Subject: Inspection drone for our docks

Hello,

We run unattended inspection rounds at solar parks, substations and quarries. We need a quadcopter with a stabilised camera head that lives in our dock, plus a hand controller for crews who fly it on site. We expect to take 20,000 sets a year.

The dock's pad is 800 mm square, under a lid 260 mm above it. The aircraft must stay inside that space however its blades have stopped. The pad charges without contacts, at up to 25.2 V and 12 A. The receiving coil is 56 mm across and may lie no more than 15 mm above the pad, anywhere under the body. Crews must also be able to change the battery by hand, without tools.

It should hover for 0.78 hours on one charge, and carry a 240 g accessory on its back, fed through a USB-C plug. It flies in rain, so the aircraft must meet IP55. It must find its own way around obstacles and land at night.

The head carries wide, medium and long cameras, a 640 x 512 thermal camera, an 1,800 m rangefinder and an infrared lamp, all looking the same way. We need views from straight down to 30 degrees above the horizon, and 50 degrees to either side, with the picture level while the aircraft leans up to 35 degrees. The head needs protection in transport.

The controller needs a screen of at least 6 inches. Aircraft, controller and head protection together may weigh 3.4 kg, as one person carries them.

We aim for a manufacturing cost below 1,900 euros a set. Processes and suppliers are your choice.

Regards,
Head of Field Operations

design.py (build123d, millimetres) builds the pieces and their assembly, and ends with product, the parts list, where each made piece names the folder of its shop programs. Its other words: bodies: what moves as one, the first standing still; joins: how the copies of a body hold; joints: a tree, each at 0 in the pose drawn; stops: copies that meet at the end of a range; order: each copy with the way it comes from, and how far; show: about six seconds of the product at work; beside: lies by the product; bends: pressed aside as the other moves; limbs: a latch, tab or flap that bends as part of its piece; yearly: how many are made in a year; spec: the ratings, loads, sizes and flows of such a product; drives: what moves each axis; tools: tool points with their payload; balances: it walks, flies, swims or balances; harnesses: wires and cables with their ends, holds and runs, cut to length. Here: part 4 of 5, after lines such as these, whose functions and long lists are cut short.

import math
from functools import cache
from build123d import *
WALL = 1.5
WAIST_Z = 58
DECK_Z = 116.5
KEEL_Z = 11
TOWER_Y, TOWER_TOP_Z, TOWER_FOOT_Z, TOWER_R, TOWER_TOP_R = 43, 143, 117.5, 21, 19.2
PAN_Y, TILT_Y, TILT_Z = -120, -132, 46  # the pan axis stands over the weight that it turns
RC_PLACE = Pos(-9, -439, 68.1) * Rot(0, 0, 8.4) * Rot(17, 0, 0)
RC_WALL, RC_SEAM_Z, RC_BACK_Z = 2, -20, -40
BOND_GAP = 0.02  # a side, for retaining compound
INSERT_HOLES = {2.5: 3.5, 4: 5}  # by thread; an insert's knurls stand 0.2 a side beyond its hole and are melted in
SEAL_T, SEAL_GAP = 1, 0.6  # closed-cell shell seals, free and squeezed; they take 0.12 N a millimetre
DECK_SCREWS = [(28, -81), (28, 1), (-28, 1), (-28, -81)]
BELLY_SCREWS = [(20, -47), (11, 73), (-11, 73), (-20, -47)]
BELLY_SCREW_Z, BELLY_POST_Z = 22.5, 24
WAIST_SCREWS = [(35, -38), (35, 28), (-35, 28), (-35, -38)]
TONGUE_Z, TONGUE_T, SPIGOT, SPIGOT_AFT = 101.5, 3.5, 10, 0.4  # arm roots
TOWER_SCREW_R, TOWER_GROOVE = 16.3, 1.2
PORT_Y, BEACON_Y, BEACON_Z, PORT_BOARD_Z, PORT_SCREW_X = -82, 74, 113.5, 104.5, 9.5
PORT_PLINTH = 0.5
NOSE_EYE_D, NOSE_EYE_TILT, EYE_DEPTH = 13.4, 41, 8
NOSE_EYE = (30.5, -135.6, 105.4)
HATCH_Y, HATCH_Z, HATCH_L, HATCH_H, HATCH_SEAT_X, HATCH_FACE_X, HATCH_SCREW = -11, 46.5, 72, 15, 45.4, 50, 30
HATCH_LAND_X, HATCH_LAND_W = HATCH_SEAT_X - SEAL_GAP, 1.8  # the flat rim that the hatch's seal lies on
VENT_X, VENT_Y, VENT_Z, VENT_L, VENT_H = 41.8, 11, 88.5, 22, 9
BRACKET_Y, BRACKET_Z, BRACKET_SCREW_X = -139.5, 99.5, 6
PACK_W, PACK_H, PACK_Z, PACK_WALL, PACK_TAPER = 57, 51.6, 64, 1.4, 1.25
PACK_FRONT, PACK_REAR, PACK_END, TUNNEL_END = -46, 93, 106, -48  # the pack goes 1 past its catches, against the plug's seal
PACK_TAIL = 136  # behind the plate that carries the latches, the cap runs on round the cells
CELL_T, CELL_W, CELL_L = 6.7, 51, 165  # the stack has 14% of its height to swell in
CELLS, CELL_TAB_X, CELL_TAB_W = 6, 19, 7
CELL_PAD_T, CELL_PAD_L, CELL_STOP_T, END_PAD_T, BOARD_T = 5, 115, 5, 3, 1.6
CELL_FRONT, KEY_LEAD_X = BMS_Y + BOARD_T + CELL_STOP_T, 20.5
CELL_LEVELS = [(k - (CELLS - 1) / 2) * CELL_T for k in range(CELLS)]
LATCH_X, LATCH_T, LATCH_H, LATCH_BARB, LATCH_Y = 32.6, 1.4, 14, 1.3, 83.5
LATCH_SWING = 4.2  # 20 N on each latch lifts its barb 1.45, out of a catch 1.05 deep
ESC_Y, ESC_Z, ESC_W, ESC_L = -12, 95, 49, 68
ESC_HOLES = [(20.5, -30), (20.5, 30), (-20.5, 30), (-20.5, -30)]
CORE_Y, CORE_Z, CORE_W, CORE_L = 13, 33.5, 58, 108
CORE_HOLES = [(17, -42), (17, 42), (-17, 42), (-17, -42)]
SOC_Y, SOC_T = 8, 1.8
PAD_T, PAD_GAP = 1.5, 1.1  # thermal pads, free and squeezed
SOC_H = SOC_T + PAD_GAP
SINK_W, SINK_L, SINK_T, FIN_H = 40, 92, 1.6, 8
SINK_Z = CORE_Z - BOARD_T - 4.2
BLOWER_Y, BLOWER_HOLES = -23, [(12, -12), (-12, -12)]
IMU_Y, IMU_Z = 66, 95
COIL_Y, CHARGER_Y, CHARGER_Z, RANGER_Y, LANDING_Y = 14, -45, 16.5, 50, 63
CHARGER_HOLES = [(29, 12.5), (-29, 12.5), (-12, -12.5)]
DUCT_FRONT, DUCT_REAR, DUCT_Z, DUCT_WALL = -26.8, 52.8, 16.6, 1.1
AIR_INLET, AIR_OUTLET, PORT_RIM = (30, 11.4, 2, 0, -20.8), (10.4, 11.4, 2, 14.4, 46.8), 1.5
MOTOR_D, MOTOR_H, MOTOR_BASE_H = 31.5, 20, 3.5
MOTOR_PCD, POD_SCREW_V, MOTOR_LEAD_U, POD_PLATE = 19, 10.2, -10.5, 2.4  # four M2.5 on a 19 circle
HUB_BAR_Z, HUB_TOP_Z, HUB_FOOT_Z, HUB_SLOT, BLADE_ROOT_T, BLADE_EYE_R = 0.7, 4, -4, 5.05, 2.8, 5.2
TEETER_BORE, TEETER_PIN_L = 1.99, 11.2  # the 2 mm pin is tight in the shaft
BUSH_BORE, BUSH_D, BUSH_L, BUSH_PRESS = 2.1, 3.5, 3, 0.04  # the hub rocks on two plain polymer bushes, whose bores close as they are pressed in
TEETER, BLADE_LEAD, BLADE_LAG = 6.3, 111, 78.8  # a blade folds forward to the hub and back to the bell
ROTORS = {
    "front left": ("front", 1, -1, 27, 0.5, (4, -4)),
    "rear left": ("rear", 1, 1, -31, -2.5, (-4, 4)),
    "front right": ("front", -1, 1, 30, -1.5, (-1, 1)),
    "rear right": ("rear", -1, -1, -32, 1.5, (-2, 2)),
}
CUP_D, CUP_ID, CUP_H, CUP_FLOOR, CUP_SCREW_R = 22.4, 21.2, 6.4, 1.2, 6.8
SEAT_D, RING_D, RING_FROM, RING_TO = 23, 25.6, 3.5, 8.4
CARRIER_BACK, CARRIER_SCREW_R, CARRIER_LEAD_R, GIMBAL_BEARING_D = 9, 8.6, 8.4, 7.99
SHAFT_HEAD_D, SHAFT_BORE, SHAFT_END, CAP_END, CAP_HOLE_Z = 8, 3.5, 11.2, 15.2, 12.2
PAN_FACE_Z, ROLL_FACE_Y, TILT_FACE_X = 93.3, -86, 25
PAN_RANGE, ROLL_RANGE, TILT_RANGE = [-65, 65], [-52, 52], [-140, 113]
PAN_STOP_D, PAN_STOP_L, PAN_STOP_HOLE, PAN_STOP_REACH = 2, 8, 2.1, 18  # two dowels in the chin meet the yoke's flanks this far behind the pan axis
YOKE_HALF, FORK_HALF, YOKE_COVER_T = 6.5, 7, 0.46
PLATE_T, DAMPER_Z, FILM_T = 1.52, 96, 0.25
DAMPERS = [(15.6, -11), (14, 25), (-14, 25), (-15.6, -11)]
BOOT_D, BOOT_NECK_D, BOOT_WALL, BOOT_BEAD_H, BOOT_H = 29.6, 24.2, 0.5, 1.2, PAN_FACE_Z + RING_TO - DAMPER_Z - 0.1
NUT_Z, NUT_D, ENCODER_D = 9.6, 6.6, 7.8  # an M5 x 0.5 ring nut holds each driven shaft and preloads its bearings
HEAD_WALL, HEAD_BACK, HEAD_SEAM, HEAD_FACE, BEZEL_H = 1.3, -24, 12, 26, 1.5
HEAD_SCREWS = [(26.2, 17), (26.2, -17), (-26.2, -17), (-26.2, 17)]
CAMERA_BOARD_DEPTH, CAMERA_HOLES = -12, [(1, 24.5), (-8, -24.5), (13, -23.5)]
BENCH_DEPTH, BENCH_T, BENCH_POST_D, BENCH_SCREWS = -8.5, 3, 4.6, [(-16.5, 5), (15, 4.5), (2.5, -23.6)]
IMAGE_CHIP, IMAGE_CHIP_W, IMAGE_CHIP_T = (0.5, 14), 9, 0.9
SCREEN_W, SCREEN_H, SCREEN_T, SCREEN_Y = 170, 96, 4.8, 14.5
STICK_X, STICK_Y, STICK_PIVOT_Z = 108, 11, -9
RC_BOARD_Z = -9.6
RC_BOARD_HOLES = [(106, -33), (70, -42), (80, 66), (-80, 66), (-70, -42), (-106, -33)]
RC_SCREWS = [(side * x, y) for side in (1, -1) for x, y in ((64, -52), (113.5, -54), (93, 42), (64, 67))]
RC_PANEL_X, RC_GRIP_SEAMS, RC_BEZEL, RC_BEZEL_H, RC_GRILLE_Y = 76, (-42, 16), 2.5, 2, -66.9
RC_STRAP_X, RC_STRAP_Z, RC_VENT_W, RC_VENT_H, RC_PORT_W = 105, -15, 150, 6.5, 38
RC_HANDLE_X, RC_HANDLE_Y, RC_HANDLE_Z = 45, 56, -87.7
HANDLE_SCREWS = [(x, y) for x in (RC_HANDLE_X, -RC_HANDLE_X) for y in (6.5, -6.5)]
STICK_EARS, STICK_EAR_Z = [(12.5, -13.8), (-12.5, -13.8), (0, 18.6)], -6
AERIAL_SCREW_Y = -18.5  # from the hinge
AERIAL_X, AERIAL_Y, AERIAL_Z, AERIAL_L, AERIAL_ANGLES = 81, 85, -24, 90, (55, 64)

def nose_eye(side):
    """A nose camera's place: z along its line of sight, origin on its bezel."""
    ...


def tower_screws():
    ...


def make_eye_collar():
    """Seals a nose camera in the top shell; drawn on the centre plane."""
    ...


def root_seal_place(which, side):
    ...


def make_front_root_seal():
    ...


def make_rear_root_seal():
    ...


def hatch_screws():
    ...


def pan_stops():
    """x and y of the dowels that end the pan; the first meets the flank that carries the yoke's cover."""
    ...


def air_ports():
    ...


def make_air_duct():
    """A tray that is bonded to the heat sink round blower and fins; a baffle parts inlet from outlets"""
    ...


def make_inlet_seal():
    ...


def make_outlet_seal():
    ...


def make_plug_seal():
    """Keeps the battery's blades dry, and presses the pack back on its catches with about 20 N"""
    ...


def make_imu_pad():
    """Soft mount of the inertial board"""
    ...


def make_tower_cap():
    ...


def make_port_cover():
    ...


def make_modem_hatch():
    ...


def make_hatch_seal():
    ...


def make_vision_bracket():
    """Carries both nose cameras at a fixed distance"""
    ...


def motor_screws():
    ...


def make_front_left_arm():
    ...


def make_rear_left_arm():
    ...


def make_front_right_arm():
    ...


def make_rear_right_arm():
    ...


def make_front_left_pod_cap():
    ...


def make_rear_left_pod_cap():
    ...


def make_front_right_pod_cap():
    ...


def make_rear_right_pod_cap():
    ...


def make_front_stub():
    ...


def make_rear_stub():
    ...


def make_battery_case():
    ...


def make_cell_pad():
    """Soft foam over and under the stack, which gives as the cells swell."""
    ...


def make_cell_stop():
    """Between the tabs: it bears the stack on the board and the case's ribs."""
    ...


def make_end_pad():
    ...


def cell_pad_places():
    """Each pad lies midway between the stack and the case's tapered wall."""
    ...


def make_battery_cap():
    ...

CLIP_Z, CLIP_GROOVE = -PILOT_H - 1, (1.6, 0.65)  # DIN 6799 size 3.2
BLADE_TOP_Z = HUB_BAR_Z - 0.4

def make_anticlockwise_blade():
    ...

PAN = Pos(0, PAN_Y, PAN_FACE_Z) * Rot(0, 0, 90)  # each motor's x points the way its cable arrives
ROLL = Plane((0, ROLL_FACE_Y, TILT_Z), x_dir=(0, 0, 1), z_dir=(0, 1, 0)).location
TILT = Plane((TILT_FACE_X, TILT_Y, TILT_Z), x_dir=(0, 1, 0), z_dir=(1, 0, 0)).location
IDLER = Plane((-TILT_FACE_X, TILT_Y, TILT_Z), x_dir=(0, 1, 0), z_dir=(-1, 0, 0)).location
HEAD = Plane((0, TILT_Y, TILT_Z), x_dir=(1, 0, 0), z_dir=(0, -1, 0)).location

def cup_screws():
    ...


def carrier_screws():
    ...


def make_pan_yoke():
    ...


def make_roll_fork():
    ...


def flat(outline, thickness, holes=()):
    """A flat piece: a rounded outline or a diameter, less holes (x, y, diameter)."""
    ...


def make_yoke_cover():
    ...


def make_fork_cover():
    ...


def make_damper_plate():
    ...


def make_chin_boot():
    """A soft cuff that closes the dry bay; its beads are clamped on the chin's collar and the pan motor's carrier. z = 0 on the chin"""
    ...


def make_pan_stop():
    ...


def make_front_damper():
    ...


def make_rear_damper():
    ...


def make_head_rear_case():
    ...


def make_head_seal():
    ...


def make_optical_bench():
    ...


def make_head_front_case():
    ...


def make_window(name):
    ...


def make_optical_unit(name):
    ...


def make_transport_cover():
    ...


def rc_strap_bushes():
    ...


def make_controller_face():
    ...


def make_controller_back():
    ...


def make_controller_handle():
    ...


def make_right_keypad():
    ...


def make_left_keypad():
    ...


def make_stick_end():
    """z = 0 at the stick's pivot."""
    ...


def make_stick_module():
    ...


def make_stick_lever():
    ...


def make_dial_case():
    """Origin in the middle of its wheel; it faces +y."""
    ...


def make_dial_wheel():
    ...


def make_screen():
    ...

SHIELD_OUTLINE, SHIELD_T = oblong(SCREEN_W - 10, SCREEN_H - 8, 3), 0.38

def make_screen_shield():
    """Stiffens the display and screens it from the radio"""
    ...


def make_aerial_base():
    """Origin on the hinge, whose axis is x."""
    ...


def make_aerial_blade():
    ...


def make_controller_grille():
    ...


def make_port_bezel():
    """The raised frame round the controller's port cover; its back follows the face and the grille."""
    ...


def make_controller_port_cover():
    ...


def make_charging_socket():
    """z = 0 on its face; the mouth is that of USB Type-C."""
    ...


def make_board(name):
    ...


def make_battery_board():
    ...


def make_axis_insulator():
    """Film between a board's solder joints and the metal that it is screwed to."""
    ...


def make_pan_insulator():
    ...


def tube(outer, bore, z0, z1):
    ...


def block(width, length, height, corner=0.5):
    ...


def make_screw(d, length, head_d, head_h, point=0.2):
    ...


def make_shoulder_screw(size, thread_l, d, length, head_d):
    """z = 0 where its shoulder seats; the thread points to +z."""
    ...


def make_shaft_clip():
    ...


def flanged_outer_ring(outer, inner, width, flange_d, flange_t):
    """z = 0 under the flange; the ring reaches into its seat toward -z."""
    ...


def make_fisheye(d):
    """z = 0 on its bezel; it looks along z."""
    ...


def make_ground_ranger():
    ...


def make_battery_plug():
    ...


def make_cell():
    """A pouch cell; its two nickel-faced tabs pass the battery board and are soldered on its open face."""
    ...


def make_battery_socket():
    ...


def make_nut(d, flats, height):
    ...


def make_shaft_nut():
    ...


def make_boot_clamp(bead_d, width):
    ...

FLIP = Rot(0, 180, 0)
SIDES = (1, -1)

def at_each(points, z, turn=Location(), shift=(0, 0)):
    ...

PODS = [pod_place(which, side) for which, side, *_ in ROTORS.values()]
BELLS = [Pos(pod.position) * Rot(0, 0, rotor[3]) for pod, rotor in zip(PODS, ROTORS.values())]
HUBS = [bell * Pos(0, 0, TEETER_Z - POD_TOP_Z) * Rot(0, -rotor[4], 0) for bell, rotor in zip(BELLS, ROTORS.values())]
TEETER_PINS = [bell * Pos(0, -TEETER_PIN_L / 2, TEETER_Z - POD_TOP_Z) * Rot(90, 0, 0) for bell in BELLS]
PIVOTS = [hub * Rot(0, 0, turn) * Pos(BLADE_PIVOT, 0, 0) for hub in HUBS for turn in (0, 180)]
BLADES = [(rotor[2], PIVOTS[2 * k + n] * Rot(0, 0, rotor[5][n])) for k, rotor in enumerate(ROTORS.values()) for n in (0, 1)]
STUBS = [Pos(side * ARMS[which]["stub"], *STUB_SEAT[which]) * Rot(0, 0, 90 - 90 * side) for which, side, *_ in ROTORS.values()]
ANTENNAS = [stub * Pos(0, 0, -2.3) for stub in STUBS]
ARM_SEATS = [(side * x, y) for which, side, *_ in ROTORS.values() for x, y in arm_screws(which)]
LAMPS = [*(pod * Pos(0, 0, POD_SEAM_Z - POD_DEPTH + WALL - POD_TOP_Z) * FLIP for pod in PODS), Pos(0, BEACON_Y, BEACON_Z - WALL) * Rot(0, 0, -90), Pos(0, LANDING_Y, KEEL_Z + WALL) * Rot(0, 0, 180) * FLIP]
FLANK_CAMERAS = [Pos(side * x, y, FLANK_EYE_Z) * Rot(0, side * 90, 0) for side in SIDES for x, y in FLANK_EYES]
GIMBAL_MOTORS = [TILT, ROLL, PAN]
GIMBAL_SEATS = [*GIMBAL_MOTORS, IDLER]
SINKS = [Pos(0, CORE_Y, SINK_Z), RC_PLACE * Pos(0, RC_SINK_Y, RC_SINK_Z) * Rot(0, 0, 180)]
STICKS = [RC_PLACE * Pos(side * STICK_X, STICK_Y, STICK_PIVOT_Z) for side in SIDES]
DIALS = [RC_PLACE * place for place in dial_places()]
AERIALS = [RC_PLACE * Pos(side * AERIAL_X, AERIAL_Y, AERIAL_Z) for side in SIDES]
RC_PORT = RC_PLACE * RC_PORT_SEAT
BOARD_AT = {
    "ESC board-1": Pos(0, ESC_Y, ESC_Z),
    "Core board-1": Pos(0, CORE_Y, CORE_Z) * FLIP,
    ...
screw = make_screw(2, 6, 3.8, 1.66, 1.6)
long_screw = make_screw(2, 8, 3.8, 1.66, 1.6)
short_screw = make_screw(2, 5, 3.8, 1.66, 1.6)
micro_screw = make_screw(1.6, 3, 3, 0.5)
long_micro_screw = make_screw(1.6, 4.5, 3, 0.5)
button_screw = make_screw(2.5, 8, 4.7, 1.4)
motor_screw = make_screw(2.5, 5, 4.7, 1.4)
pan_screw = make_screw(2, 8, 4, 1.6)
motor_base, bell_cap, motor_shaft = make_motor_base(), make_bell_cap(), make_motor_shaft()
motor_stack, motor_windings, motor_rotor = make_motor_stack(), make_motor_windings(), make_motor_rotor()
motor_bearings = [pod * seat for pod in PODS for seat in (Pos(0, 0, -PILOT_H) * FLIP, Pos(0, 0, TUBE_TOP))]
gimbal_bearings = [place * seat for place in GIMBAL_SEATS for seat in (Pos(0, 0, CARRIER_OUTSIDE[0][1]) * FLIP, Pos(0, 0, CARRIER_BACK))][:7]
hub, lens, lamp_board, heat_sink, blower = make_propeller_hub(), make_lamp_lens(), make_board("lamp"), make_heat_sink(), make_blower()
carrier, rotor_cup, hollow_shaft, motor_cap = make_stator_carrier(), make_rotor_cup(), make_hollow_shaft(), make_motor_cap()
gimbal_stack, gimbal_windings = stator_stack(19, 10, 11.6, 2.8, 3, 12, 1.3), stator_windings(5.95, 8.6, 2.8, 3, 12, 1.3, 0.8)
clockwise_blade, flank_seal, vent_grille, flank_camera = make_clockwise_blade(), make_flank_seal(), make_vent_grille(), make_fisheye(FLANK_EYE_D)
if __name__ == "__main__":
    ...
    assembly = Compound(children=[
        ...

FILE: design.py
        Pos(0, (TUNNEL_END + PACK_FRONT + END_PAD_T) / 2, PACK_Z) * Rot(90, 0, 0) * make_plug_seal(),  # Plug seal-1
        Pos(0, PAN_Y, DAMPER_Z) * make_chin_boot(),  # Chin boot-1
        Pos(0, PAN_Y, DAMPER_Z + 0.1) * make_boot_clamp(BOOT_D, 1),  # Boot foot clamp-1
        Pos(0, PAN_Y, DAMPER_Z + BOOT_H - BOOT_BEAD_H) * make_boot_clamp(BOOT_NECK_D, 0.6),  # Boot neck clamp-1
        *[Pos(side * NOSE_EYE[0], 0, 0) * make_eye_collar() for side in SIDES],  # Eye collar
        Plane.YZ.offset(-HATCH_LAND_X - (SEAL_GAP + SEAL_T) / 2).location * make_hatch_seal(),  # Hatch seal-1
        *[Plane.YZ.location * Pos(VENT_Y, VENT_Z, side * (VENT_X - WALL / 2 - 0.15) - 0.15) * block(VENT_L - 0.1, VENT_H - 0.1, 0.3, 2) for side in SIDES],  # Vent membrane
        Pos() * make_air_duct(),  # Air duct-1
        Pos(*AIR_INLET[3:], DUCT_Z - (SEAL_GAP + SEAL_T) / 2) * make_inlet_seal(),  # Inlet seal-1
        *[Pos(*port[3:], DUCT_Z - (SEAL_GAP + SEAL_T) / 2) * make_outlet_seal() for port in air_ports()[1:]],  # Outlet seal
        *[place * long_screw for place in at_each(BELLY_SCREWS, BELLY_SCREW_Z, FLIP)],  # Belly screw
        *[place * long_screw for place in at_each(WAIST_SCREWS, WAIST_Z, FLIP)],  # Frame screw
        Pos(0, TOWER_Y, TOWER_FOOT_Z) * make_tower_cap(),  # Tower cap-1
        Pos(0, TOWER_Y, TOWER_FOOT_Z - TOWER_GROOVE / 2) * Solid.make_torus(TOWER_R - WALL / 2, 0.75),  # Tower O-ring-1
        Pos(0, TOWER_Y, TOWER_FOOT_Z + 1) * flat(24, 20),  # RTK antenna-1
        *[place * long_screw for place in at_each(tower_screws(), TOWER_FOOT_Z - 2, FLIP, (0, TOWER_Y))],  # Tower screw

        Pos(0, PORT_Y, DECK_Z + PORT_PLINTH) * make_port_cover(),  # Port cover-1
        Pos() * make_modem_hatch(),  # Modem hatch-1
        Plane.YZ.location * Pos(HATCH_Y + 5, HATCH_Z, 1.2 - HATCH_FACE_X) * block(32, 9.4, 6),  # Modem-1
        *[Pos(-HATCH_SEAT_X - WALL, y, z) * Rot(0, -90, 0) * screw for y, z in hatch_screws()],  # Hatch screw
        *[Plane.YZ.location * Pos(VENT_Y, VENT_Z, side * VENT_X - WALL / 2) * vent_grille for side in SIDES],  # Vent grille
        Pos() * make_vision_bracket(),  # Vision bracket-1
        *[nose_eye(side) * make_fisheye(NOSE_EYE_D) for side in SIDES],  # Nose camera
        *[place * flank_camera for place in FLANK_CAMERAS],  # Flank camera
        *[Pos(side * BRACKET_SCREW_X, BRACKET_Y, BRACKET_Z + WALL) * short_screw for side in SIDES],  # Bracket screw
        Pos(0, RANGER_Y, KEEL_Z + WALL) * make_ground_ranger(),  # Ground ranger-1
        Pos(0, COIL_Y, KEEL_Z + WALL) * tube(56, 18, 0, 3.5),  # Charging coil-1
        *[place * lens for place in LAMPS],  # Lamp lens
        *[place * Pos(0, 0, -1.8) * lamp_board for place in LAMPS[:4]],  # Lamp board
        BOARD_AT["Beacon board-1"] * make_board("beacon"),  # Beacon board-1
        BOARD_AT["Landing board-1"] * make_board("landing"),  # Landing board-1
        BOARD_AT["ESC board-1"] * make_board("esc"),  # ESC board-1
        BOARD_AT["Core board-1"] * make_board("core"),  # Core board-1
        BOARD_AT["IMU board-1"] * make_board("imu"),  # IMU board-1
        Pos(0, IMU_Y, IMU_Z - 3) * make_imu_pad(),  # IMU pad-1
        BOARD_AT["RTK board-1"] * make_board("rtk"),  # RTK board-1
        BOARD_AT["Port board-1"] * make_board("port"),  # Port board-1
        BOARD_AT["Charger board-1"] * make_board("charger"),  # Charger board-1
        *[place * screw for place in at_each(ESC_HOLES, ESC_Z + BOARD_T, shift=(0, ESC_Y))],  # ESC screw
        *[place * short_screw for place in at_each(CHARGER_HOLES, CHARGER_Z + 1, shift=(0, CHARGER_Y))],  # Board screw
        *[Pos(side * PORT_SCREW_X, PORT_Y, PORT_BOARD_Z) * FLIP * short_screw for side in SIDES],  # Board screw
        *[place * heat_sink for place in SINKS],  # Heat sink
        *[place * Pos(0, SOC_Y, CORE_Z - BOARD_T - SINK_Z - SOC_H - (PAD_T - PAD_GAP) / 2) * block(15, 15, PAD_T) for place in SINKS],  # Thermal pad
        *[place * Pos(0, SOC_Y, CORE_Z - BOARD_T - SINK_Z - SOC_T) * block(15, 15, SOC_T) for place in SINKS],  # Processor
        *[place * Pos(x, y, -SINK_T) * FLIP * make_screw(2, 12, 3.8, 1.66, 1.6) for place in SINKS[:1] for x, y in CORE_HOLES],  # Sink screw
        *[place * Pos(0, BLOWER_Y, -SINK_T) * FLIP * blower for place in SINKS],  # Blower
        *[place * Pos(x, BLOWER_Y + y, -SINK_T - 5) * FLIP * pan_screw for place in SINKS for x, y in BLOWER_HOLES],  # Blower screw
        Pos() * make_front_left_arm(),  # Front left arm-1
        Pos() * make_rear_left_arm(),  # Rear left arm-1
        Pos() * make_front_right_arm(),  # Front right arm-1
        Pos() * make_rear_right_arm(),  # Rear right arm-1
        Pos() * make_front_left_pod_cap(),  # Front left pod cap-1
        Pos() * make_rear_left_pod_cap(),  # Rear left pod cap-1
        Pos() * make_front_right_pod_cap(),  # Front right pod cap-1
        Pos() * make_rear_right_pod_cap(),  # Rear right pod cap-1
        *[root_seal_place("front", side) * make_front_root_seal() for side in SIDES],  # Front root seal
        *[root_seal_place("rear", side) * make_rear_root_seal() for side in SIDES],  # Rear root seal
        *[place * make_front_stub() for place in STUBS[0::2]],  # Front stub
        *[place * make_rear_stub() for place in STUBS[1::2]],  # Rear stub
        *[place * flat(2.96, 13) for place in ANTENNAS],  # Link antenna
        *[place * tube(INSERT_HOLES[2.5], 2.5, -4, 0) for place in at_each(ARM_SEATS, TONGUE_Z)],  # Arm insert
        *[place * button_screw for place in at_each(ARM_SEATS, TONGUE_Z + TONGUE_T)],  # Arm screw
        *[pod * place * motor_screw for pod in PODS for place in at_each(motor_screws(), -POD_PLATE, FLIP)],  # Motor screw
        *[pod * Pos(0, side * POD_SCREW_V, -POD_PLATE - 2.6) * FLIP * pan_screw for pod in PODS for side in SIDES],  # Pod screw
        *[pod * motor_base for pod in PODS],  # Motor base
        *[pod * Pos(MOTOR_LEAD_U, 0) * tube(4.96, 4.3, -2, MOTOR_BASE_H) for pod in PODS],  # Motor grommet
        *[pod * motor_stack for pod in PODS],  # Motor stack
        *[pod * motor_windings for pod in PODS],  # Motor windings
        *[bell * motor_rotor for bell in BELLS],  # Motor rotor
        *[place * flanged_outer_ring(9, 5.7, 4, 10.3, 1) for place in motor_bearings],  # Motor bearing outer ring
        *[place * tube(5.6, 4, -3, 1) for place in motor_bearings],  # Motor bearing inner ring
        *[bell * bell_cap for bell in BELLS],  # Bell cap
        *[bell * motor_shaft for bell in BELLS],  # Motor shaft
        *[bell * Pos(0, 0, CLIP_Z - 0.62) * make_shaft_clip() for bell in BELLS],  # Shaft clip
        *[place * hub for place in HUBS],  # Propeller hub
        *[place * Rot(side * 90, 0, 0) * tube(BUSH_D + BUSH_PRESS, BUSH_BORE, 2.5, 2.5 + BUSH_L) for place in HUBS for side in SIDES],  # Teeter bush
        *[place * make_shoulder_screw(1.6, 2, 2, TEETER_PIN_L, 3.5) for place in TEETER_PINS],  # Teeter screw
        *[place * make_nut(1.6, 3.2, 1.3) for place in TEETER_PINS],  # Teeter nut
        *[place * make_anticlockwise_blade() for hand, place in BLADES if hand > 0],  # Anticlockwise blade
        *[place * clockwise_blade for hand, place in BLADES if hand < 0],  # Clockwise blade
        *[place * Pos(0, 0, HUB_BAR_Z) * make_shoulder_screw(3, 3.2, 4, 3.3, 7.2) for place in PIVOTS],  # Blade screw
        *[place * tube(8, 4.1, BLADE_TOP_Z, HUB_BAR_Z) for place in PIVOTS],  # Blade washer
        Pos() * make_battery_case(),  # Battery case-1
        Pos() * make_battery_cap(),  # Battery cap-1
        *[Pos(0, 0, PACK_Z + level) * make_cell() for level in CELL_LEVELS],  # Cell
        *[place * make_cell_pad() for place in cell_pad_places()],  # Cell pad
        Pos(0, CELL_FRONT, PACK_Z) * Rot(90, 0, 0) * make_cell_stop(),  # Cell stop-1
        Pos(0, (CELL_FRONT + CELL_L + PACK_TAIL - WALL + END_PAD_T) / 2, PACK_Z) * Rot(90, 0, 0) * make_end_pad(),  # End pad-1
        BOARD_AT["Battery board-1"] * make_battery_board(),  # Battery board-1
        Pos() * make_battery_socket(),  # Battery socket-1
        Pos() * make_battery_plug(),  # Battery plug-1
        Pos(0, PACK_TAIL, PACK_Z) * Rot(-90, 0, 0) * block(48, 12, 0.8, 5.5),  # Power key-1
        *[Pos(x, PAN_Y + y, DAMPER_Z) * make_front_damper() for x, y in DAMPERS if y < 0],  # Front damper
        *[Pos(x, PAN_Y + y, DAMPER_Z) * make_rear_damper() for x, y in DAMPERS if y > 0],  # Rear damper
        Pos(0, PAN_Y, PAN_FACE_Z + CARRIER_BACK) * make_damper_plate(),  # Damper plate-1
        *[Pos(x, y, DAMPER_Z - PAN_STOP_L) * make_pan_stop() for x, y in pan_stops()],  # Pan stop
        Pos() * make_pan_yoke(),  # Pan yoke-1
        Plane.YZ.offset(YOKE_HALF).location * make_yoke_cover(),  # Yoke cover-1
        Pos() * make_roll_fork(),  # Roll fork-1
        Pos(0, 0, TILT_Z - FORK_HALF - YOKE_COVER_T) * make_fork_cover(),  # Fork cover-1
        *[place * carrier for place in GIMBAL_SEATS],  # Stator carrier
        *[place * rotor_cup for place in GIMBAL_SEATS],  # Rotor cup
        *[place * hollow_shaft for place in GIMBAL_SEATS],  # Hollow shaft
        *[place * screw_place * micro_screw for place in GIMBAL_SEATS for screw_place in at_each(cup_screws(), CUP_FLOOR)],  # Cup screw
        *[place * flanged_outer_ring(8, 6.2, 2, 9.2, 0.6) for place in gimbal_bearings],  # Gimbal bearing outer ring
        *[place * tube(6.1, 5, -1.4, 0.6) for place in gimbal_bearings],  # Gimbal bearing inner ring
        *[place * tube(SHAFT_BORE - 2 * BOND_GAP, 3.2, -1.4, SHAFT_END + 0.2) for place in GIMBAL_MOTORS],  # Shaft liner
        *[place * Pos(-CARRIER_LEAD_R, 0) * tube(2.96, 2.7, 6.8, CARRIER_BACK) for place in GIMBAL_MOTORS],  # Carrier grommet
        *[place * Pos(0, 0, CAP_HOLE_Z) * Rot(0, 90, 0) * tube(SHAFT_BORE - 2 * BOND_GAP, 2, 11.35, RING_D / 2) for place in (TILT, ROLL)],  # Cap grommet
        *[place * gimbal_stack for place in GIMBAL_MOTORS],  # Gimbal stack
        *[place * gimbal_windings for place in GIMBAL_MOTORS],  # Gimbal windings
        *[place * tube(CUP_ID - 0.04, 19.4, 2.4, 6.2) for place in GIMBAL_MOTORS],  # Gimbal magnet ring
        *[place * make_shaft_nut() for place in GIMBAL_MOTORS],  # Shaft nut
        *[place * tube(ENCODER_D, NUT_D + 2 * BOND_GAP, NUT_Z + 0.3, SHAFT_END) for place in GIMBAL_MOTORS],  # Encoder magnet
        *[place * Pos(0, 0, CARRIER_BACK) * make_axis_insulator() for place in (TILT, ROLL)],  # Axis insulator
        *[BOARD_AT[f"Axis board-{k}"] * make_board("axis") for k in (1, 2)],  # Axis board
        *[place * screw_place * micro_screw for place in (TILT, ROLL) for screw_place in at_each(carrier_screws()[:2], CARRIER_BACK + FILM_T + 0.8)],  # Axis screw
        PAN * Pos(0, 0, CARRIER_BACK + PLATE_T) * make_pan_insulator(),  # Pan insulator-1
        BOARD_AT["Pan board-1"] * make_board("pan"),  # Pan board-1
        *[PAN * place * long_micro_screw for place in at_each(carrier_screws(), CARRIER_BACK + PLATE_T + FILM_T + 0.8)],  # Plate screw
        *[place * motor_cap for place in (TILT, ROLL, IDLER)],  # Motor cap
        HEAD * make_head_rear_case(),  # Head rear case-1
        HEAD * make_head_front_case(),  # Head front case-1
        *[HEAD * place * long_micro_screw for place in at_each(HEAD_SCREWS, HEAD_SEAM + 2)],  # Head screw
        BOARD_AT["Camera board-1"] * make_board("camera"),  # Camera board-1
        *[HEAD * place * long_micro_screw for place in at_each(CAMERA_HOLES, CAMERA_BOARD_DEPTH, FLIP)],  # Camera screw
        HEAD * make_optical_bench(),  # Optical bench-1
        *[HEAD * place * pan_screw for place in at_each(BENCH_SCREWS, BENCH_DEPTH + BENCH_T)],  # Bench screw
        HEAD * Pos(*IMAGE_CHIP, CAMERA_BOARD_DEPTH - IMAGE_CHIP_T) * block(IMAGE_CHIP_W, IMAGE_CHIP_W, IMAGE_CHIP_T),  # Image processor-1
        HEAD * Pos(*IMAGE_CHIP, CAMERA_BOARD_DEPTH - IMAGE_CHIP_T - (PAD_GAP + PAD_T) / 2) * block(IMAGE_CHIP_W, IMAGE_CHIP_W, PAD_T),  # Head thermal pad-1
        HEAD * Pos(0, 0, HEAD_SEAM + (SEAL_GAP - SEAL_T) / 2) * make_head_seal(),  # Head seal-1
        HEAD * make_optical_unit("tele"),  # Tele camera-1
        HEAD * make_optical_unit("medium"),  # Medium camera-1
        HEAD * make_optical_unit("wide"),  # Wide camera-1
        HEAD * make_optical_unit("thermal"),  # Thermal camera-1
        HEAD * make_optical_unit("ranger"),  # Laser rangefinder-1
        HEAD * make_optical_unit("lamp"),  # Infrared lamp-1
        HEAD * make_window("tele"),  # Tele window-1
        HEAD * make_window("medium"),  # Medium window-1
        HEAD * make_window("ranger"),  # Rangefinder window-1
        HEAD * make_window("main"),  # Main window-1
        HEAD * make_window("thermal"),  # Thermal window-1
        Pos() * make_transport_cover(),  # Transport cover-1
        RC_PLACE * make_controller_face(),  # Controller face-1
        RC_PLACE * make_controller_back(),  # Controller back-1
        RC_PLACE * Pos(0, RC_HANDLE_Y, 0) * make_controller_handle(),  # Controller handle-1
        RC_PLACE * Pos(0, SCREEN_Y, 0) * make_screen(),  # Screen-1
        RC_PLACE * Pos(0, SCREEN_Y, -SCREEN_T - SHIELD_T) * make_screen_shield(),  # Screen shield-1
        RC_PLACE * make_right_keypad(),  # Right keypad-1
        RC_PLACE * make_left_keypad(),  # Left keypad-1
        BOARD_AT["Controller board-1"] * make_board("controller"),  # Controller board-1
        *[place * Pos(0, 0, -STICK_PIVOT_Z) * make_stick_module() for place in STICKS],  # Stick module
        *[place * make_stick_lever() for place in STICKS],  # Stick lever
        *[place * make_stick_end() for place in STICKS],  # Stick end
        *[place * make_dial_case() for place in DIALS],  # Dial case
        *[place * make_dial_wheel() for place in DIALS],  # Dial wheel
        *[place * make_aerial_base() for place in AERIALS],  # Aerial base
        *[place * Rot(angle, 0, 0) * make_aerial_blade() for place, angle in zip(AERIALS, AERIAL_ANGLES)],  # Aerial blade
        *[RC_PLACE * Pos(side * 47, 36, RC_BACK_Z + RC_WALL + 11) * Rot(90, 0, 0) * block(44, 22, 72, 10.5) for side in SIDES],  # Controller battery
        RC_PLACE * Pos(0, RC_GRILLE_Y, RC_SEAM_Z - RC_VENT_H / 2) * Rot(90, 0, 0) * make_controller_grille(),  # Controller grille-1
        RC_PORT * make_controller_port_cover(),  # Controller port cover-1
        RC_PORT * make_port_bezel(),  # Port bezel-1
        RC_PORT * make_charging_socket(),  # Charging socket-1
        *[RC_PLACE * place * tube(INSERT_HOLES[4], 4, -5, 0) for place in rc_strap_bushes()],  # Strap bush
        *[RC_PLACE * place * screw for place in at_each(RC_BOARD_HOLES, RC_BOARD_Z, FLIP)],  # Controller screw
        *[RC_PLACE * place * long_screw for place in at_each(RC_SCREWS, RC_SEAM_Z - WALL, FLIP)],  # Case screw
        *[RC_PLACE * place * screw for place in at_each(HANDLE_SCREWS, RC_BACK_Z + RC_WALL, shift=(0, RC_HANDLE_Y))],  # Handle screw
        *[place * Pos(0, AERIAL_SCREW_Y, -2) * long_screw for place in AERIALS],  # Aerial screw
        *[stick * place * short_screw for stick in STICKS for place in at_each(STICK_EARS, STICK_EAR_Z - 1 - STICK_PIVOT_Z, FLIP)],  # Stick screw
        *[SINKS[1] * place * make_screw(2, 10, 4, 1.6) for place in at_each(CORE_HOLES, CORE_Z - SINK_Z)],  # Sink bolt
        *[SINKS[1] * place * make_nut(2, 4, 1.6) for place in at_each(CORE_HOLES, -SINK_T, FLIP)],  # Sink nut
    ])


# ======================================================================== Product
def copies(name, *numbers):
    return [f"{name}-{n}" for n in numbers]


def run(name, count, first=1):
    return copies(name, *range(first, first + count))


def each(number, *names):
    return [f"{name}-{number}" for name in names]


def way(place, *direction):
    """A direction of a place, in the product's frame."""
    return [round(v, 5) for v in (place * Pos(*direction)).position - place.position]


def put(names, direction=None, travel=20):
    step = {"put": [names] if isinstance(names, str) else names}
    return {**step, "from": list(direction), "travel": travel} if direction else step


def stretched_on(band):
    return {"put": [band], "in_place": "opened"}


def group(name, *steps):
    return {"group": name, "steps": list(steps)}


def made(material, finish, *names):
    return {name: {"folder": name.lower().replace(" ", "_"), "material": material, "finish": finish} for name in names}


def standard(size, *names):
    return {name: {"bought": size} for name in names}


def bought(what, material, finish, grams, **more):
    return {"bought": what, "material": material, "finish": finish, "grams": grams, **more}


def thread(male, d, start, end):
    return {"male": male, "d": d, "pitch": {1.6: 0.35, 2: 0.4, 2.5: 0.45, 3: 0.5, 5: 0.5}[d], "from": [0, 0, start], "to": [0, 0, end]}


UP, DOWN, FORE, AFT, LEFT, RIGHT = (0, 0, 1), (0, 0, -1), (0, -1, 0), (0, 1, 0), (1, 0, 0), (-1, 0, 0)
RC_UP, RC_DOWN, RC_FORE = way(RC_PLACE, *UP), way(RC_PLACE, *DOWN), way(RC_PLACE, *FORE)
GREY, GIMBAL_GREY = "#d3d4d8 plastic", "#6d7072 paint"
MOTOR = "frameless brushless outrunner motor 2611, 380 KV, 12 slots 14 poles, 25 V, 5 A rated 10 A peak"
GIMBAL_MOTOR = "frameless brushless gimbal motor 1903, 12 slots 14 poles, 9 V, 0.3 A rated 0.7 A peak"
MOTOR_BEARING, GIMBAL_BEARING = "flanged stainless ball bearing SF684ZZ 4 x 9 x 4", "flanged stainless ball bearing SMF85 5 x 8 x 2"
STICK, AERIAL = "self-centring two-axis Hall joystick, 3.3 V", "2.4/5.8 GHz blade antenna with torque hinge"
DIAL = "self-centring Hall thumb wheel with push switch, 3.3 V"
OPTICAL_UNITS = each(1, "Tele camera", "Medium camera", "Wide camera", "Thermal camera", "Laser rangefinder", "Infrared lamp")
DAMPER_COPIES = [*run("Front damper", 2), *run("Rear damper", 2)]
HEAD_WINDOWS = each(1, "Tele window", "Medium window", "Rangefinder window", "Main window", "Thermal window")

PIECES = {
    **made("PC-ABS", GREY, "Top shell", "Middle shell", "Belly shell", "Tower cap", "Modem hatch", "Front stub", "Rear stub", "Port bezel", "Controller face", "Controller back", *(f"{name.capitalize()} pod cap" for name in ROTORS)),
    **made("PA6-GF30", GREY, "Controller handle", *(f"{name.capitalize()} arm" for name in ROTORS)),
    **made("PA6-GF30", "#2c2d30 plastic", "Inner frame", "Vision bracket"),
    **made("PA6-GF30", "#66666a plastic", "Anticlockwise blade", "Clockwise blade"),
    **made("PC-ABS V0", "#c3c5c9 plastic", "Battery case", "Battery cap"),
    **made("PC-ABS", "#9aa2ad plastic", "Transport cover"),
    **made("PC-ABS", "black plastic", "Vent grille", "Controller grille", "Air duct"),
    **made("PC", "clear", "Lamp lens"),
    **made("silicone", "#b4b6ba plastic", "Port cover"),
    **made("silicone", "#77787e plastic", "Left keypad", "Right keypad", "Controller port cover"),
    **made("silicone", "black rubber", "Front damper", "Rear damper", "Chin boot", "Eye collar"),
    **made("rubber EPDM", "#b4b6ba plastic", "Foot pad", "Cell stop"),
    **made("foam", "#b4b6ba plastic", "Nose seal", "Flank seal", "Tail seal", "Belly seal", "Front root seal", "Rear root seal", "Hatch seal"),
    **made("PET", "#c9962e plastic", "Axis insulator", "Pan insulator"),
    **made("foam", "black rubber", "IMU pad", "Cell pad", "End pad", "Door seal", "Plug seal", "Inlet seal", "Outlet seal", "Head seal"),
    **made("aluminium 6061-T6", "black anodised aluminium", "Motor base", "Bell cap", "Accessory stud"),
    **made("aluminium 6061-T6", "#6d7072 anodised aluminium", "Stator carrier", "Motor cap"),
    **made("aluminium 6061-T6", "aluminium", "Stick end"),
    **made("stainless steel 303", "stainless steel", "Hollow shaft"),
    **made("stainless steel 304", "stainless steel", "Motor shaft"),
    **made("stainless steel 430", "stainless steel", "Rotor cup", "Screen shield"),
    **made("aluminium A380", GIMBAL_GREY, "Pan yoke", "Roll fork", "Head front case", "Head rear case", "Propeller hub"),
    **made("aluminium A380", "aluminium", "Heat sink", "Optical bench"),
    **made("aluminium 5052-H32", GIMBAL_GREY, "Yoke cover", "Fork cover"),
    **made("aluminium 5052-H32", "black anodised aluminium", "Damper plate"),
    **made("FR4", "black", "Lamp board", *{name.rpartition("-")[0]: None for name in BOARD_AT}),
    **standard("TAPPING 2x6", "ESC screw", "Hatch screw", "Bay screw", "Controller screw", "Handle screw"),
    **standard("TAPPING 2x5", "Board screw", "Bracket screw", "Stick screw"),
    **standard("TAPPING 2x8", "Deck screw", "Chin screw", "Root screw", "Belly screw", "Frame screw", "Tower screw", "Case screw", "Aerial screw"),
    **standard("TAPPING 2x12", "Sink screw"),
    **standard("TAPPING 2x16", "Stud screw"),
    # All machine screws carry a thread-locking patch, which these sizes cannot name
    **standard("ISO7380 M2.5x8", "Arm screw"),
    **standard("ISO7380 M2.5x5", "Motor screw"),
    **standard("ISO7045 M2x8", "Pod screw", "Blower screw", "Bench screw"),
    **standard("ISO7045 M2x10", "Sink bolt"),
    **standard("ISO4032 M2", "Sink nut"),
    **standard("ISO4032 M1.6", "Teeter nut"),
    **standard("INSERT M2.5x4", "Arm insert"),
    **standard("INSERT M4x5", "Strap bush"),
    **standard("DIN6799 3.2", "Shaft clip"),
    "Pan stop": {"bought": f"ISO2338 {PAN_STOP_D}x{PAN_STOP_L}", "material": "stainless steel", "finish": "stainless steel"},
    **standard("ORING 39x1.5", "Tower O-ring"),
    **{name: bought("stainless wafer-head micro screw M1.6x3", "stainless steel", "stainless steel", 0.07, threads=[thread(True, 1.6, 0, -3)]) for name in ("Cup screw", "Axis screw")},
    **{name: bought("stainless wafer-head micro screw M1.6x4.5", "stainless steel", "stainless steel", 0.09, threads=[thread(True, 1.6, 0, -4.5)]) for name in ("Plate screw", "Head screw", "Camera screw")},
    "Blade screw": bought("stainless low-head shoulder screw 4 x 3.3, M3, with locking patch", "stainless steel", "stainless steel", 0.8, threads=[thread(True, 3, 0, 3.2)]),
    "Teeter screw": bought("hardened stainless low-head shoulder screw 2 x 11.2, M1.6, with locking patch", "stainless steel", "stainless steel", 0.4, threads=[thread(True, 1.6, 0, 2)]),
    "Teeter bush": bought("self-lubricating polymer plain bush 2.1 x 3.5 x 3", "PA6", "#3b3c40 plastic", 0.03),
    "Shaft nut": bought("slotted stainless ring nut M5 x 0.5, 6.6 x 1.6, with locking patch", "stainless steel", "stainless steel", 0.17, threads=[thread(False, 5, NUT_Z, SHAFT_END)]),
    "Vent membrane": bought("self-adhesive vent patch 22 x 9, IP67: polyester fleece with a microporous skin", "PET", "black plastic", 0.05),
    "Boot foot clamp": bought("earless stainless crimp ring 29.5 x 0.2 x 1", "stainless steel", "stainless steel", 0.15),
    "Boot neck clamp": bought("earless stainless crimp ring 24 x 0.2 x 0.6", "stainless steel", "stainless steel", 0.07),
    "Blade washer": bought("PTFE washer 4.1 x 8 x 0.4", "PTFE", "white plastic", 0.03),
    "Motor grommet": bought("nylon cable bush 4.3 x 5 x 5.5", "PA6", "black plastic", 0.03),
    "Cap grommet": bought("silicone tube 2 x 3.5, cut to 1.5", "silicone", "black rubber", 0.01),
    "Carrier grommet": bought("polyimide tube 2.7 x 3, cut to 2.2", "polyimide", "#c9962e plastic", 0.01),
    "Shaft liner": bought("polyimide tube 3.2 x 3.5, cut to 12.8", "polyimide", "#c9962e plastic", 0.03),
    "Motor stack": bought(MOTOR, "laminated silicon steel", "steel", 17),
    "Motor windings": bought(MOTOR, "copper, varnished", "copper", 11),
    "Motor rotor": bought(MOTOR, "steel ring with neodymium magnets", "blackened steel", 18),
    "Motor bearing outer ring": bought(MOTOR_BEARING, "stainless steel", "stainless steel", 0.8),
    "Motor bearing inner ring": bought(MOTOR_BEARING, "stainless steel", "stainless steel", 0.35),
    "Gimbal stack": bought(GIMBAL_MOTOR, "laminated silicon steel", "steel", 2.3),
    "Gimbal windings": bought(GIMBAL_MOTOR, "copper, varnished", "copper", 1.9),
    "Gimbal magnet ring": bought(GIMBAL_MOTOR, "neodymium", "nickel", 1.5),
    "Gimbal bearing outer ring": bought(GIMBAL_BEARING, "stainless steel", "stainless steel", 0.25),
    "Gimbal bearing inner ring": bought(GIMBAL_BEARING, "stainless steel", "stainless steel", 0.13),
    "Encoder magnet": bought("diametric encoder ring magnet 6.6 x 7.8 x 1.3", "neodymium", "nickel", 0.13),
    "Cell": bought("lithium-ion pouch cell 6751165, 3.69 V 8272 mAh, 40 A", "lithium cell", "aluminium", 114),
    "Battery socket": bought("polarised six-blade battery socket, 30 V 45 A", "PBT and gold-plated copper", "black plastic", 3),
    "Battery plug": bought("polarised six-blade panel battery plug, 30 V 45 A", "PBT and gold-plated copper", "black plastic", 5),
    "Power key": bought("self-adhesive membrane key switch, 30 V 50 mA", "PET", "#8b8e93 plastic", 0.6),
    "RTK antenna": bought("multiband GNSS helix antenna 24 x 20", "polyimide and copper", "copper", 12),
    "Link antenna": bought("2.4/5.8 GHz helical antenna 3 x 13 with coax", "polyimide and copper", "copper", 0.3),
    "Modem": bought("LTE modem stick, 5 V 2 W", "plastic", "black plastic", 4),
    "Nose camera": bought("sealed fisheye camera module 13.4, power over coax, 0.4 W", "glass and plastic", "black plastic", 1.5),
    "Flank camera": bought("sealed fisheye camera module 10.5, power over coax, 0.4 W", "glass and plastic", "black plastic", 1.2),
    "Ground ranger": bought("infrared time-of-flight sensor module, 5 V 0.2 W", "glass and plastic", "black plastic", 1.2),
    "Charging coil": bought("litz-wire receiver coil on ferrite 56 x 3.5, 15 A", "copper and ferrite", "copper", 36),
    "Processor": bought("vision and radio processor module with its regulators, BGA 15 x 15, 5 V 6 W", "silicon and epoxy", "black plastic", 1),
    "Thermal pad": bought("soft thermal pad 15 x 15 x 1.5", "silicone", "#6fb3e0 plastic", 1),
    "Head thermal pad": bought("soft thermal pad 9 x 9 x 1.5", "silicone", "#6fb3e0 plastic", 0.35),
    "Image processor": bought("image processor with coax serialiser, QFN 9 x 9, 5 V 2 W", "silicon and epoxy", "black plastic", 0.2),
    "Blower": bought("sealed blower fan 30 x 30 x 5, 5 V 0.75 W", "PBT", "black plastic", 5),
    "Tele camera": bought("camera module 1/1.5 inch 48 MP, 168 mm f/2.8, 0.5 W", "glass and plastic", "black plastic", 17),
    "Medium camera": bought("camera module 1/1.3 inch 48 MP, 70 mm f/2.8, 0.5 W", "glass and plastic", "black plastic", 10),
    "Wide camera": bought("camera module 1/1.3 inch 48 MP, 24 mm f/1.7, 0.5 W", "glass and plastic", "black plastic", 6),
    "Thermal camera": bought("uncooled thermal camera core 640 x 512, 53 mm f/1.0, 0.5 W", "germanium and aluminium", "black plastic", 16),
    "Laser rangefinder": bought("laser rangefinder module 1800 m, 0.5 W", "glass and aluminium", "black plastic", 11),
    "Infrared lamp": bought("near-infrared illuminator module, 6 degrees, 0.5 W", "glass and aluminium", "black plastic", 4),
    **{f"{name} window": bought(f"coated cover glass 0.7, {name.lower()} window", "glass", "#14181a glass", 0.4) for name in ("Tele", "Medium", "Rangefinder", "Main")},
    "Thermal window": bought("germanium window 13.6 x 0.7", "germanium", "#4b4658 glass", 0.5),
    "Screen": bought("6.8 inch touch display 1920 x 1080, picture 150.5 x 84.7, with cover glass, 5 V 5 W", "glass", "#10141c plastic", 175),
    "Stick module": bought(STICK, "plastic on a steel frame", "#6a6b70 plastic", 18),
    "Stick lever": bought(STICK, "plastic and steel", "#2c2d30 plastic", 7, threads=[thread(True, 3, 14, 18)]),
    "Dial case": bought(DIAL, "plastic", "#6a6b70 plastic", 2.5),
    "Dial wheel": bought(DIAL, "aluminium", "#2c2d30 plastic", 1.7),
    "Aerial base": bought(AERIAL, "plastic", "#b9bcc2 plastic", 3),
    "Aerial blade": bought(AERIAL, "plastic", "#b9bcc2 plastic", 9),
    "Charging socket": bought("USB-C socket module with PD trigger and 2S charger, 8.4 V 2 A", "plastic and steel", "black plastic", 6),
    "Controller battery": bought("protected lithium-ion pack 2S 21700 with thermistor, 7.2 V 3250 mAh", "lithium cell", "#2d5fa8 plastic", 140),
}
PIECES["Transport cover"]["flexible"] = True  # a thin shell whose jaws spring over the fork

BODIES, JOINS, JOINTS, STOPS, DRIVES, ARM_STEPS, PROPELLER_STEPS = {"airframe": ["Inner frame-1"]}, [], [], [], [], [], []


def joined(how, host, *guests):
    JOINS.extend([guest, host, how] for guest in guests)


def joint(name, kind, on, place, axis=UP, **more):
    JOINTS.append({"name": name, "type": kind, "on": on, "moves": more.pop("moves", name), "at": list(place.position), "axis": way(place, *axis), **more})


def lamp_steps(k, shell, board):
    joined("glue", f"Lamp lens-{k}", shell, board)
    return [put(name, way(LAMPS[k - 1], *DOWN), 25) for name in (f"Lamp lens-{k}", board)]

for k, (name, (which, side, hand, _, teeter, lags)) in enumerate(ROTORS.items(), 1):
    arm, cap = each(1, f"{name.capitalize()} arm", f"{name.capitalize()} pod cap")
    stub_copy, seal = each(1 if side > 0 else 2, f"{which.capitalize()} stub", f"{which.capitalize()} root seal")
    base, stack, windings, magnets, bell, shaft, clip, hub_copy, pin, nut = each(k, "Motor base", "Motor stack", "Motor windings", "Motor rotor", "Bell cap", "Motor shaft", "Shaft clip", "Propeller hub", "Teeter screw", "Teeter nut")
    outers, inners, screws, washers, bushes = (run(piece, 2, 2 * k - 1) for piece in ("Motor bearing outer ring", "Motor bearing inner ring", "Blade screw", "Blade washer", "Teeter bush"))
    blades = run("Anticlockwise blade" if hand > 0 else "Clockwise blade", 2, 1 if side > 0 else 3)
    BODIES |= {f"{name} rotor": [shaft, bell, magnets, clip, pin, nut, *inners], f"{name} hub": [hub_copy, *bushes, *screws, *washers]}
    joined("press", base, *outers)
    joined("press", shaft, bell, pin)
    joined("press", hub_copy, *bushes)
    joined("press", shaft, *inners)  # a push fit, size for size; the clip carries the thrust
    joined("glue", bell, magnets)
    joined("glue", base, stack, f"Motor grommet-{k}")
    joined("glue", arm, seal, cap)  # a bead of sealant in the cap's seam: rain in a pod would run down the arm into the bay
    joined("glue", stub_copy, arm, f"Link antenna-{k}")
    joint(f"{name} rotor", "hinge", "airframe", BELLS[k - 1])
    joint(f"{name} teeter", "hinge", f"{name} rotor", HUBS[k - 1], FORE, moves=f"{name} hub", range=[-TEETER - teeter, TEETER - teeter], holds_by="load")
    STOPS += [{"joint": f"{name} teeter", "at": end - teeter, "between": [hub_copy, bell]} for end in (-TEETER, TEETER)]
    for n, blade in enumerate(blades, 1):
        BODIES[f"{name} blade {n}"] = [blade]
        ends = {hub_copy: hand * BLADE_LEAD - lags[n - 1], bell: -hand * (BLADE_LAG + 0.7 * teeter * (3 - 2 * n)) - lags[n - 1]}
        joint(f"{name} blade {n}", "hinge", f"{name} hub", PIVOTS[2 * k + n - 3], range=sorted(ends.values()), holds_by="load")
        STOPS += [{"joint": f"{name} blade {n}", "at": end, "between": [blade, met]} for met, end in ends.items()]
    DRIVES.append({"joint": f"{name} rotor", "by": [stack, magnets], "rated": 0.12, "peak": 0.25, "speed": 37800})  # hover 0.08 N m at 3900 rpm; 10.3 N takes 0.17 at 5660
    ARM_STEPS += [
        group(f"{name} bell", put(shaft), put(bell, UP), put(magnets, DOWN, 30)),
        # A tube in the empty lower seat backs the upper inner ring while the shaft is pressed; the lower bearing follows, pushed on both its rings.
        group(f"{name} motor", put(base), put(f"Motor grommet-{k}", DOWN), put([outers[1], inners[1]], UP), put([stack, windings], UP), put(f"@{name} bell", UP, 30), put([outers[0], inners[0]], DOWN), put(clip, way(BELLS[k - 1], *RIGHT))),
        group(f"{name} stub", put(stub_copy), put(f"Link antenna-{k}", DOWN, 25)),
        group(f"{name} pod cap", put(cap), *lamp_steps(k, cap, f"Lamp board-{k}")),
        group(f"{name} arm", put(arm), stretched_on(seal), put(f"@{name} stub", UP), put(f"@{name} motor", UP), put(run("Motor screw", 4, 4 * k - 3), DOWN, 30), put(f"@{name} pod cap", DOWN, 35), put(run("Pod screw", 2, 2 * k - 1), DOWN, 30)),
        put(f"@{name} arm", UP, 45), put(run("Arm screw", 4, 4 * k - 3), UP),
    ]
    under = way(HUBS[k - 1], *DOWN)
    near, far = way(HUBS[k - 1], *FORE), way(HUBS[k - 1], *AFT)
    PROPELLER_STEPS += [group(f"{name} propeller", put(hub_copy), put(bushes[0], near, 8), put(bushes[1], far, 8), put(washers, under), put(blades, under), put(screws, under)),
                        put(f"@{name} propeller", UP), put(pin, far, 16), put(nut, near, 6)]


def rotor_side(k):
    """What turns with the link that gimbal motor k drives; the fourth is the idler."""
    return [*each(k, "Rotor cup", "Hollow shaft"), *run("Cup screw", 3, 3 * k - 2), *run("Gimbal bearing inner ring", 1 + (k < 4), 2 * k - 1), *(each(k, "Gimbal magnet ring", "Shaft nut", "Encoder magnet", "Shaft liner") if k < 4 else [])]


def stator_side(k):
    return [f"Stator carrier-{k}", *run("Gimbal bearing outer ring", 1 + (k < 4), 2 * k - 1), *([*each(k, "Gimbal stack", "Gimbal windings", "Carrier grommet", "Cap grommet", "Axis insulator", "Axis board"), *run("Axis screw", 2, 2 * k - 1)] if k < 3 else [])]


def gimbal_motor_steps(k):
    out, back = way(GIMBAL_SEATS[k - 1], *UP), way(GIMBAL_SEATS[k - 1], *DOWN)
    cup, shaft, seat, magnets, stack, windings, encoder = each(k, "Rotor cup", "Hollow shaft", "Stator carrier", "Gimbal magnet ring", "Gimbal stack", "Gimbal windings", "Encoder magnet")
    rotor, stator, last = [put(shaft), put(cup, out)], [put(seat)], []
    joined("press", shaft, cup)
    for n, direction in list(enumerate((back, out), 2 * k - 1))[:1 + (k < 4)]:
        outer, inner = each(n, "Gimbal bearing outer ring", "Gimbal bearing inner ring")
        joined("press", seat, outer)
        stator.append(put([outer, inner], direction))
    if k < 4:
        joined("glue", cup, magnets)
        joined("glue", seat, stack, f"Carrier grommet-{k}")
        joined("glue", shaft, f"Shaft liner-{k}")
        joined("glue", f"Shaft nut-{k}", encoder)
        rotor += [put(magnets, out), put(f"Shaft liner-{k}", out)]
        stator += [put(f"Carrier grommet-{k}", out), put([stack, windings], back)]
        last = [put(f"Shaft nut-{k}", out), put(encoder, out), *([put(f"Axis insulator-{k}", out), put(f"Axis board-{k}", out), put(run("Axis screw", 2, 2 * k - 1), out)] if k < 3 else [])]
    return [group(f"gimbal rotor {k}", *rotor), put(f"@gimbal rotor {k}", out), put(run("Cup screw", 3, 3 * k - 2), out), group(f"gimbal stator {k}", *stator), put(f"@gimbal stator {k}", out), *last]


BATTERY = [*each(1, "Battery case", "Battery cap", "Battery board", "Battery socket", "Power key", "Cell stop", "End pad"), *run("Cell", CELLS), *run("Cell pad", 2)]
BODIES |= {
    "pan yoke": ["Pan yoke-1", "Yoke cover-1", "Motor cap-2", *rotor_side(3), *stator_side(2)],
    "roll fork": ["Roll fork-1", "Fork cover-1", "Motor cap-1", "Motor cap-3", *rotor_side(2), *stator_side(1), *stator_side(4)],
    "camera head": [*each(1, "Head rear case", "Head front case", "Head seal", "Camera board", "Optical bench", "Image processor", "Head thermal pad"), *run("Head screw", 4), *run("Bench screw", 3),
                    *run("Camera screw", 3), *OPTICAL_UNITS, *HEAD_WINDOWS, *rotor_side(1), *rotor_side(4)],
    "transport cover": ["Transport cover-1"],
    "battery": BATTERY,
}
COVER_OFF = 70
UNCOVERED = {"transport cover": COVER_OFF}
joint("transport cover", "slide", "airframe", HEAD, range=[0, COVER_OFF], comes_out=True)
joint("pan", "hinge", "airframe", PAN, moves="pan yoke", range=PAN_RANGE, after=UNCOVERED)
joint("roll", "hinge", "pan yoke", ROLL, moves="roll fork", range=ROLL_RANGE, after=UNCOVERED)
joint("tilt", "hinge", "roll fork", Pos(0, TILT_Y, TILT_Z), RIGHT, moves="camera head", range=TILT_RANGE, after=UNCOVERED)
STOPS += [{"joint": "pan", "at": end, "between": [flank, dowel]} for end, flank, dowel in zip(PAN_RANGE, each(1, "Yoke cover", "Pan yoke"), run("Pan stop", 2))]
STOPS += [{"joint": name, "at": end, "between": ["Roll fork-1", met]} for name, ends, met in (("roll", ROLL_RANGE, "Pan yoke-1"), ("tilt", TILT_RANGE, "Head rear case-1")) for end in ends]
joint("battery", "slide", "airframe", Pos(0, PACK_REAR, PACK_Z), AFT, range=[0, 150], comes_out=True, after={"left latch": LATCH_SWING, "right latch": LATCH_SWING})
# 0.032 N m an ampere in 13 ohm. Unbalance asks 0.004 N m of tilt and 0.002 of roll; pan takes 0.005 when the aircraft leans 35 degrees sideways.
DRIVES += [{"joint": name, "by": each(k, "Gimbal stack", "Gimbal magnet ring"), "rated": 0.0095, "peak": 0.022, "speed": 100} for k, name in enumerate(("tilt", "roll", "pan"), 1)]
LATCHES = [{"name": f"{name} latch", "of": "Battery cap-1", "box": [[side * LATCH_X - 2, LATCH_Y - 4, PACK_Z - 8], [side * LATCH_X + 2, PACK_END - 2.5, PACK_Z + 8]], "at": [side * (LATCH_X - 0.8), PACK_END - 2.5, PACK_Z], "axis": [0, 0, -side], "range": [0, LATCH_SWING]}
           for name, side in (("left", 1), ("right", -1))]
for k, name in ((1, "right"), (2, "left")):
    BODIES |= {f"{name} stick": each(k, "Stick lever", "Stick end"), f"{name} aerial": [f"Aerial blade-{k}"], f"{name} dial": [f"Dial wheel-{k}"]}
    joint(f"{name} dial", "hinge", "airframe", DIALS[k - 1], range=[-30, 30], holds_by=each(k, "Dial case", "Dial wheel"))  # right: zoom and shutter; left: tilt and record
    joint(f"{name} stick", "ball", "airframe", STICKS[k - 1], range=[-25, 25], holds_by=each(k, "Stick module", "Stick lever"))  # centred by the unit's springs
    joint(f"{name} aerial", "hinge", "airframe", AERIALS[k - 1], LEFT, range=[-90 - AERIAL_ANGLES[k - 1], 90 - AERIAL_ANGLES[k - 1]], holds_by=each(k, "Aerial base", "Aerial blade"), lifted=True)
    joined("glue", f"Heat sink-{k}", f"Thermal pad-{k}")  # by its own tack
    joined("glue", f"Motor cap-{k}", f"Cap grommet-{k}")
    joined("glue", f"Vent grille-{k}", f"Vent membrane-{k}")
    joined("glue", f"Nose camera-{k}", f"Eye collar-{k}")

joined("glue", "Roll fork-1", "Stator carrier-1", "Stator carrier-4")
joined("glue", "Pan yoke-1", "Stator carrier-2")
joined("glue", "Roll fork-1", "Fork cover-1", "Motor cap-1", "Motor cap-3")
joined("glue", "Pan yoke-1", "Yoke cover-1", "Motor cap-2")
joined("glue", "Head front case-1", *HEAD_WINDOWS)
joined("glue", "Optical bench-1", *OPTICAL_UNITS)  # with heat-conducting epoxy, once aimed
joined("solder", "Camera board-1", "Image processor-1", *OPTICAL_UNITS)  # the units' pins are soldered from behind
joined("glue", "Head rear case-1", "Head seal-1", "Head thermal pad-1")
joined("snap", "Damper plate-1", *DAMPER_COPIES)
joined("snap", "Middle shell-1", *DAMPER_COPIES)
joined("glue", "Middle shell-1", *run("Flank camera", 4), *run("Vent grille", 2), *run("Flank seal", 2), *each(1, "Nose seal", "Tail seal", "Belly seal", "Hatch seal"))
joined("glue", "Middle shell-1", *run("Pan stop", 2))  # with epoxy, which also seals their holes
joined("press", "Middle shell-1", "Chin boot-1")
joined("crimp", "Chin boot-1", "Boot foot clamp-1", "Boot neck clamp-1")
joined("glue", "Air duct-1", "Heat sink-1", "Inlet seal-1", *run("Outlet seal", 2))
joined("glue", "Vision bracket-1", *run("Nose camera", 2))
joined("glue", "Belly shell-1", *run("Foot pad", 4), "Ground ranger-1", "Charging coil-1")
joined("glue", "Modem hatch-1", "Modem-1")
joined("press", "Top shell-1", "Port cover-1")
joined("glue", "Top shell-1", *run("Accessory stud", len(DECK_SCREWS)))  # bedded in sealant, under their screws
joined("press", "Inner frame-1", *run("Arm insert", len(ARM_SEATS)))  # knurled and set hot
joined("glue", "Inner frame-1", "Battery plug-1", "IMU pad-1", "Door seal-1", "Plug seal-1")
joined("glue", "IMU pad-1", "IMU board-1")
joined("solder", "RTK board-1", "RTK antenna-1")
joined("solder", "Core board-1", "Processor-1")
joined("solder", "Battery board-1", "Battery socket-1", *run("Cell", CELLS))
joined("weld", "Battery case-1", "Battery cap-1")  # by ultrasound
joined("glue", "Battery case-1", "Battery socket-1", *run("Cell pad", 2))
joined("glue", "Battery cap-1", "Power key-1", "End pad-1")
joined("glue", "Battery board-1", "Cell stop-1")
CELL_STACK = ["Cell pad-2", *run("Cell", CELLS), "Cell pad-1"]
JOINS += [[upper, lower, "glue"] for lower, upper in zip(CELL_STACK, CELL_STACK[1:])]
joined("solder", "Controller board-1", "Processor-2")
joined("glue", "Screen-1", "Screen shield-1")
joined("glue", "Controller face-1", "Screen-1", "Charging socket-1", "Port bezel-1")
joined("press", "Controller face-1", *run("Strap bush", 2))  # knurled and set hot
joined("press", "Charging socket-1", "Controller port cover-1")
joined("glue", "Controller back-1", "Controller grille-1", *run("Controller battery", 2), *run("Dial case", 2))


def cooler(k, below):
    above = [-v for v in below]
    return group(f"cooler {k}", put(f"Heat sink-{k}"), put(f"Thermal pad-{k}", above), put(f"Blower-{k}", below), put(run("Blower screw", 2, 2 * k - 1), below))


ORDER = [
    put("Middle shell-1"), put(run("Pan stop", 2), UP),
    *(step for k, (outside, inside) in enumerate(((LEFT, RIGHT), (RIGHT, LEFT)), 1)
      for step in (group(f"vent {k}", put(f"Vent grille-{k}"), put(f"Vent membrane-{k}", inside)), put(f"@vent {k}", outside), put(run("Flank camera", 2, 2 * k - 1), outside))),
    group("boot", put("Chin boot-1"), put("Boot neck clamp-1", DOWN, 10), put("Boot foot clamp-1", UP, 10)), put("@boot", UP), put("Hatch seal-1", RIGHT),
    group("core", put("Core board-1"), put("Processor-1", DOWN)), cooler(1, DOWN),
    group("frame", put("Inner frame-1"), put(run("Arm insert", len(ARM_SEATS)), UP), put("Battery plug-1", FORE), put("ESC board-1", UP, 30), put(run("ESC screw", 4), UP), put("IMU pad-1", UP), put("IMU board-1", UP),
          put("@core", DOWN), put("@cooler 1", DOWN), put(run("Sink screw", 4), DOWN), put("Air duct-1", DOWN), put(["Inlet seal-1", *run("Outlet seal", 2)], DOWN), put("Plug seal-1", AFT, 140), put("Door seal-1", AFT)),
    put("@frame", UP, 110), put(run("Frame screw", 4), DOWN, 50), put(run("Root screw", 2), DOWN), put(run("Bay screw", 2), FORE),
    *ARM_STEPS,
    *(group(f"nose camera {k}", put(f"Nose camera-{k}"), stretched_on(f"Eye collar-{k}")) for k in (1, 2)),
    group("vision", put("Vision bracket-1"), *(put(f"@nose camera {k}", way(nose_eye(1), *UP)) for k in (1, 2))), put("@vision", UP), put(run("Bracket screw", 2), UP),
    group("hatch", put("Modem hatch-1"), put("Modem-1", LEFT)), put("@hatch", RIGHT), put(run("Hatch screw", 2), RIGHT),
    group("imager", put("Camera board-1"), put("Image processor-1", AFT)),
    group("optics", put("Optical bench-1"), put("@imager", AFT), put(run("Camera screw", 3), AFT), put(OPTICAL_UNITS, FORE, 45)),
    group("head front", put("Head front case-1"), put(HEAD_WINDOWS[:4], FORE), put(HEAD_WINDOWS[4], FORE)),
    *(group(f"motor cap {k}", put(f"Motor cap-{k}"), put(f"Cap grommet-{k}", outward, 6)) for k, outward in ((1, AFT), (2, UP))),
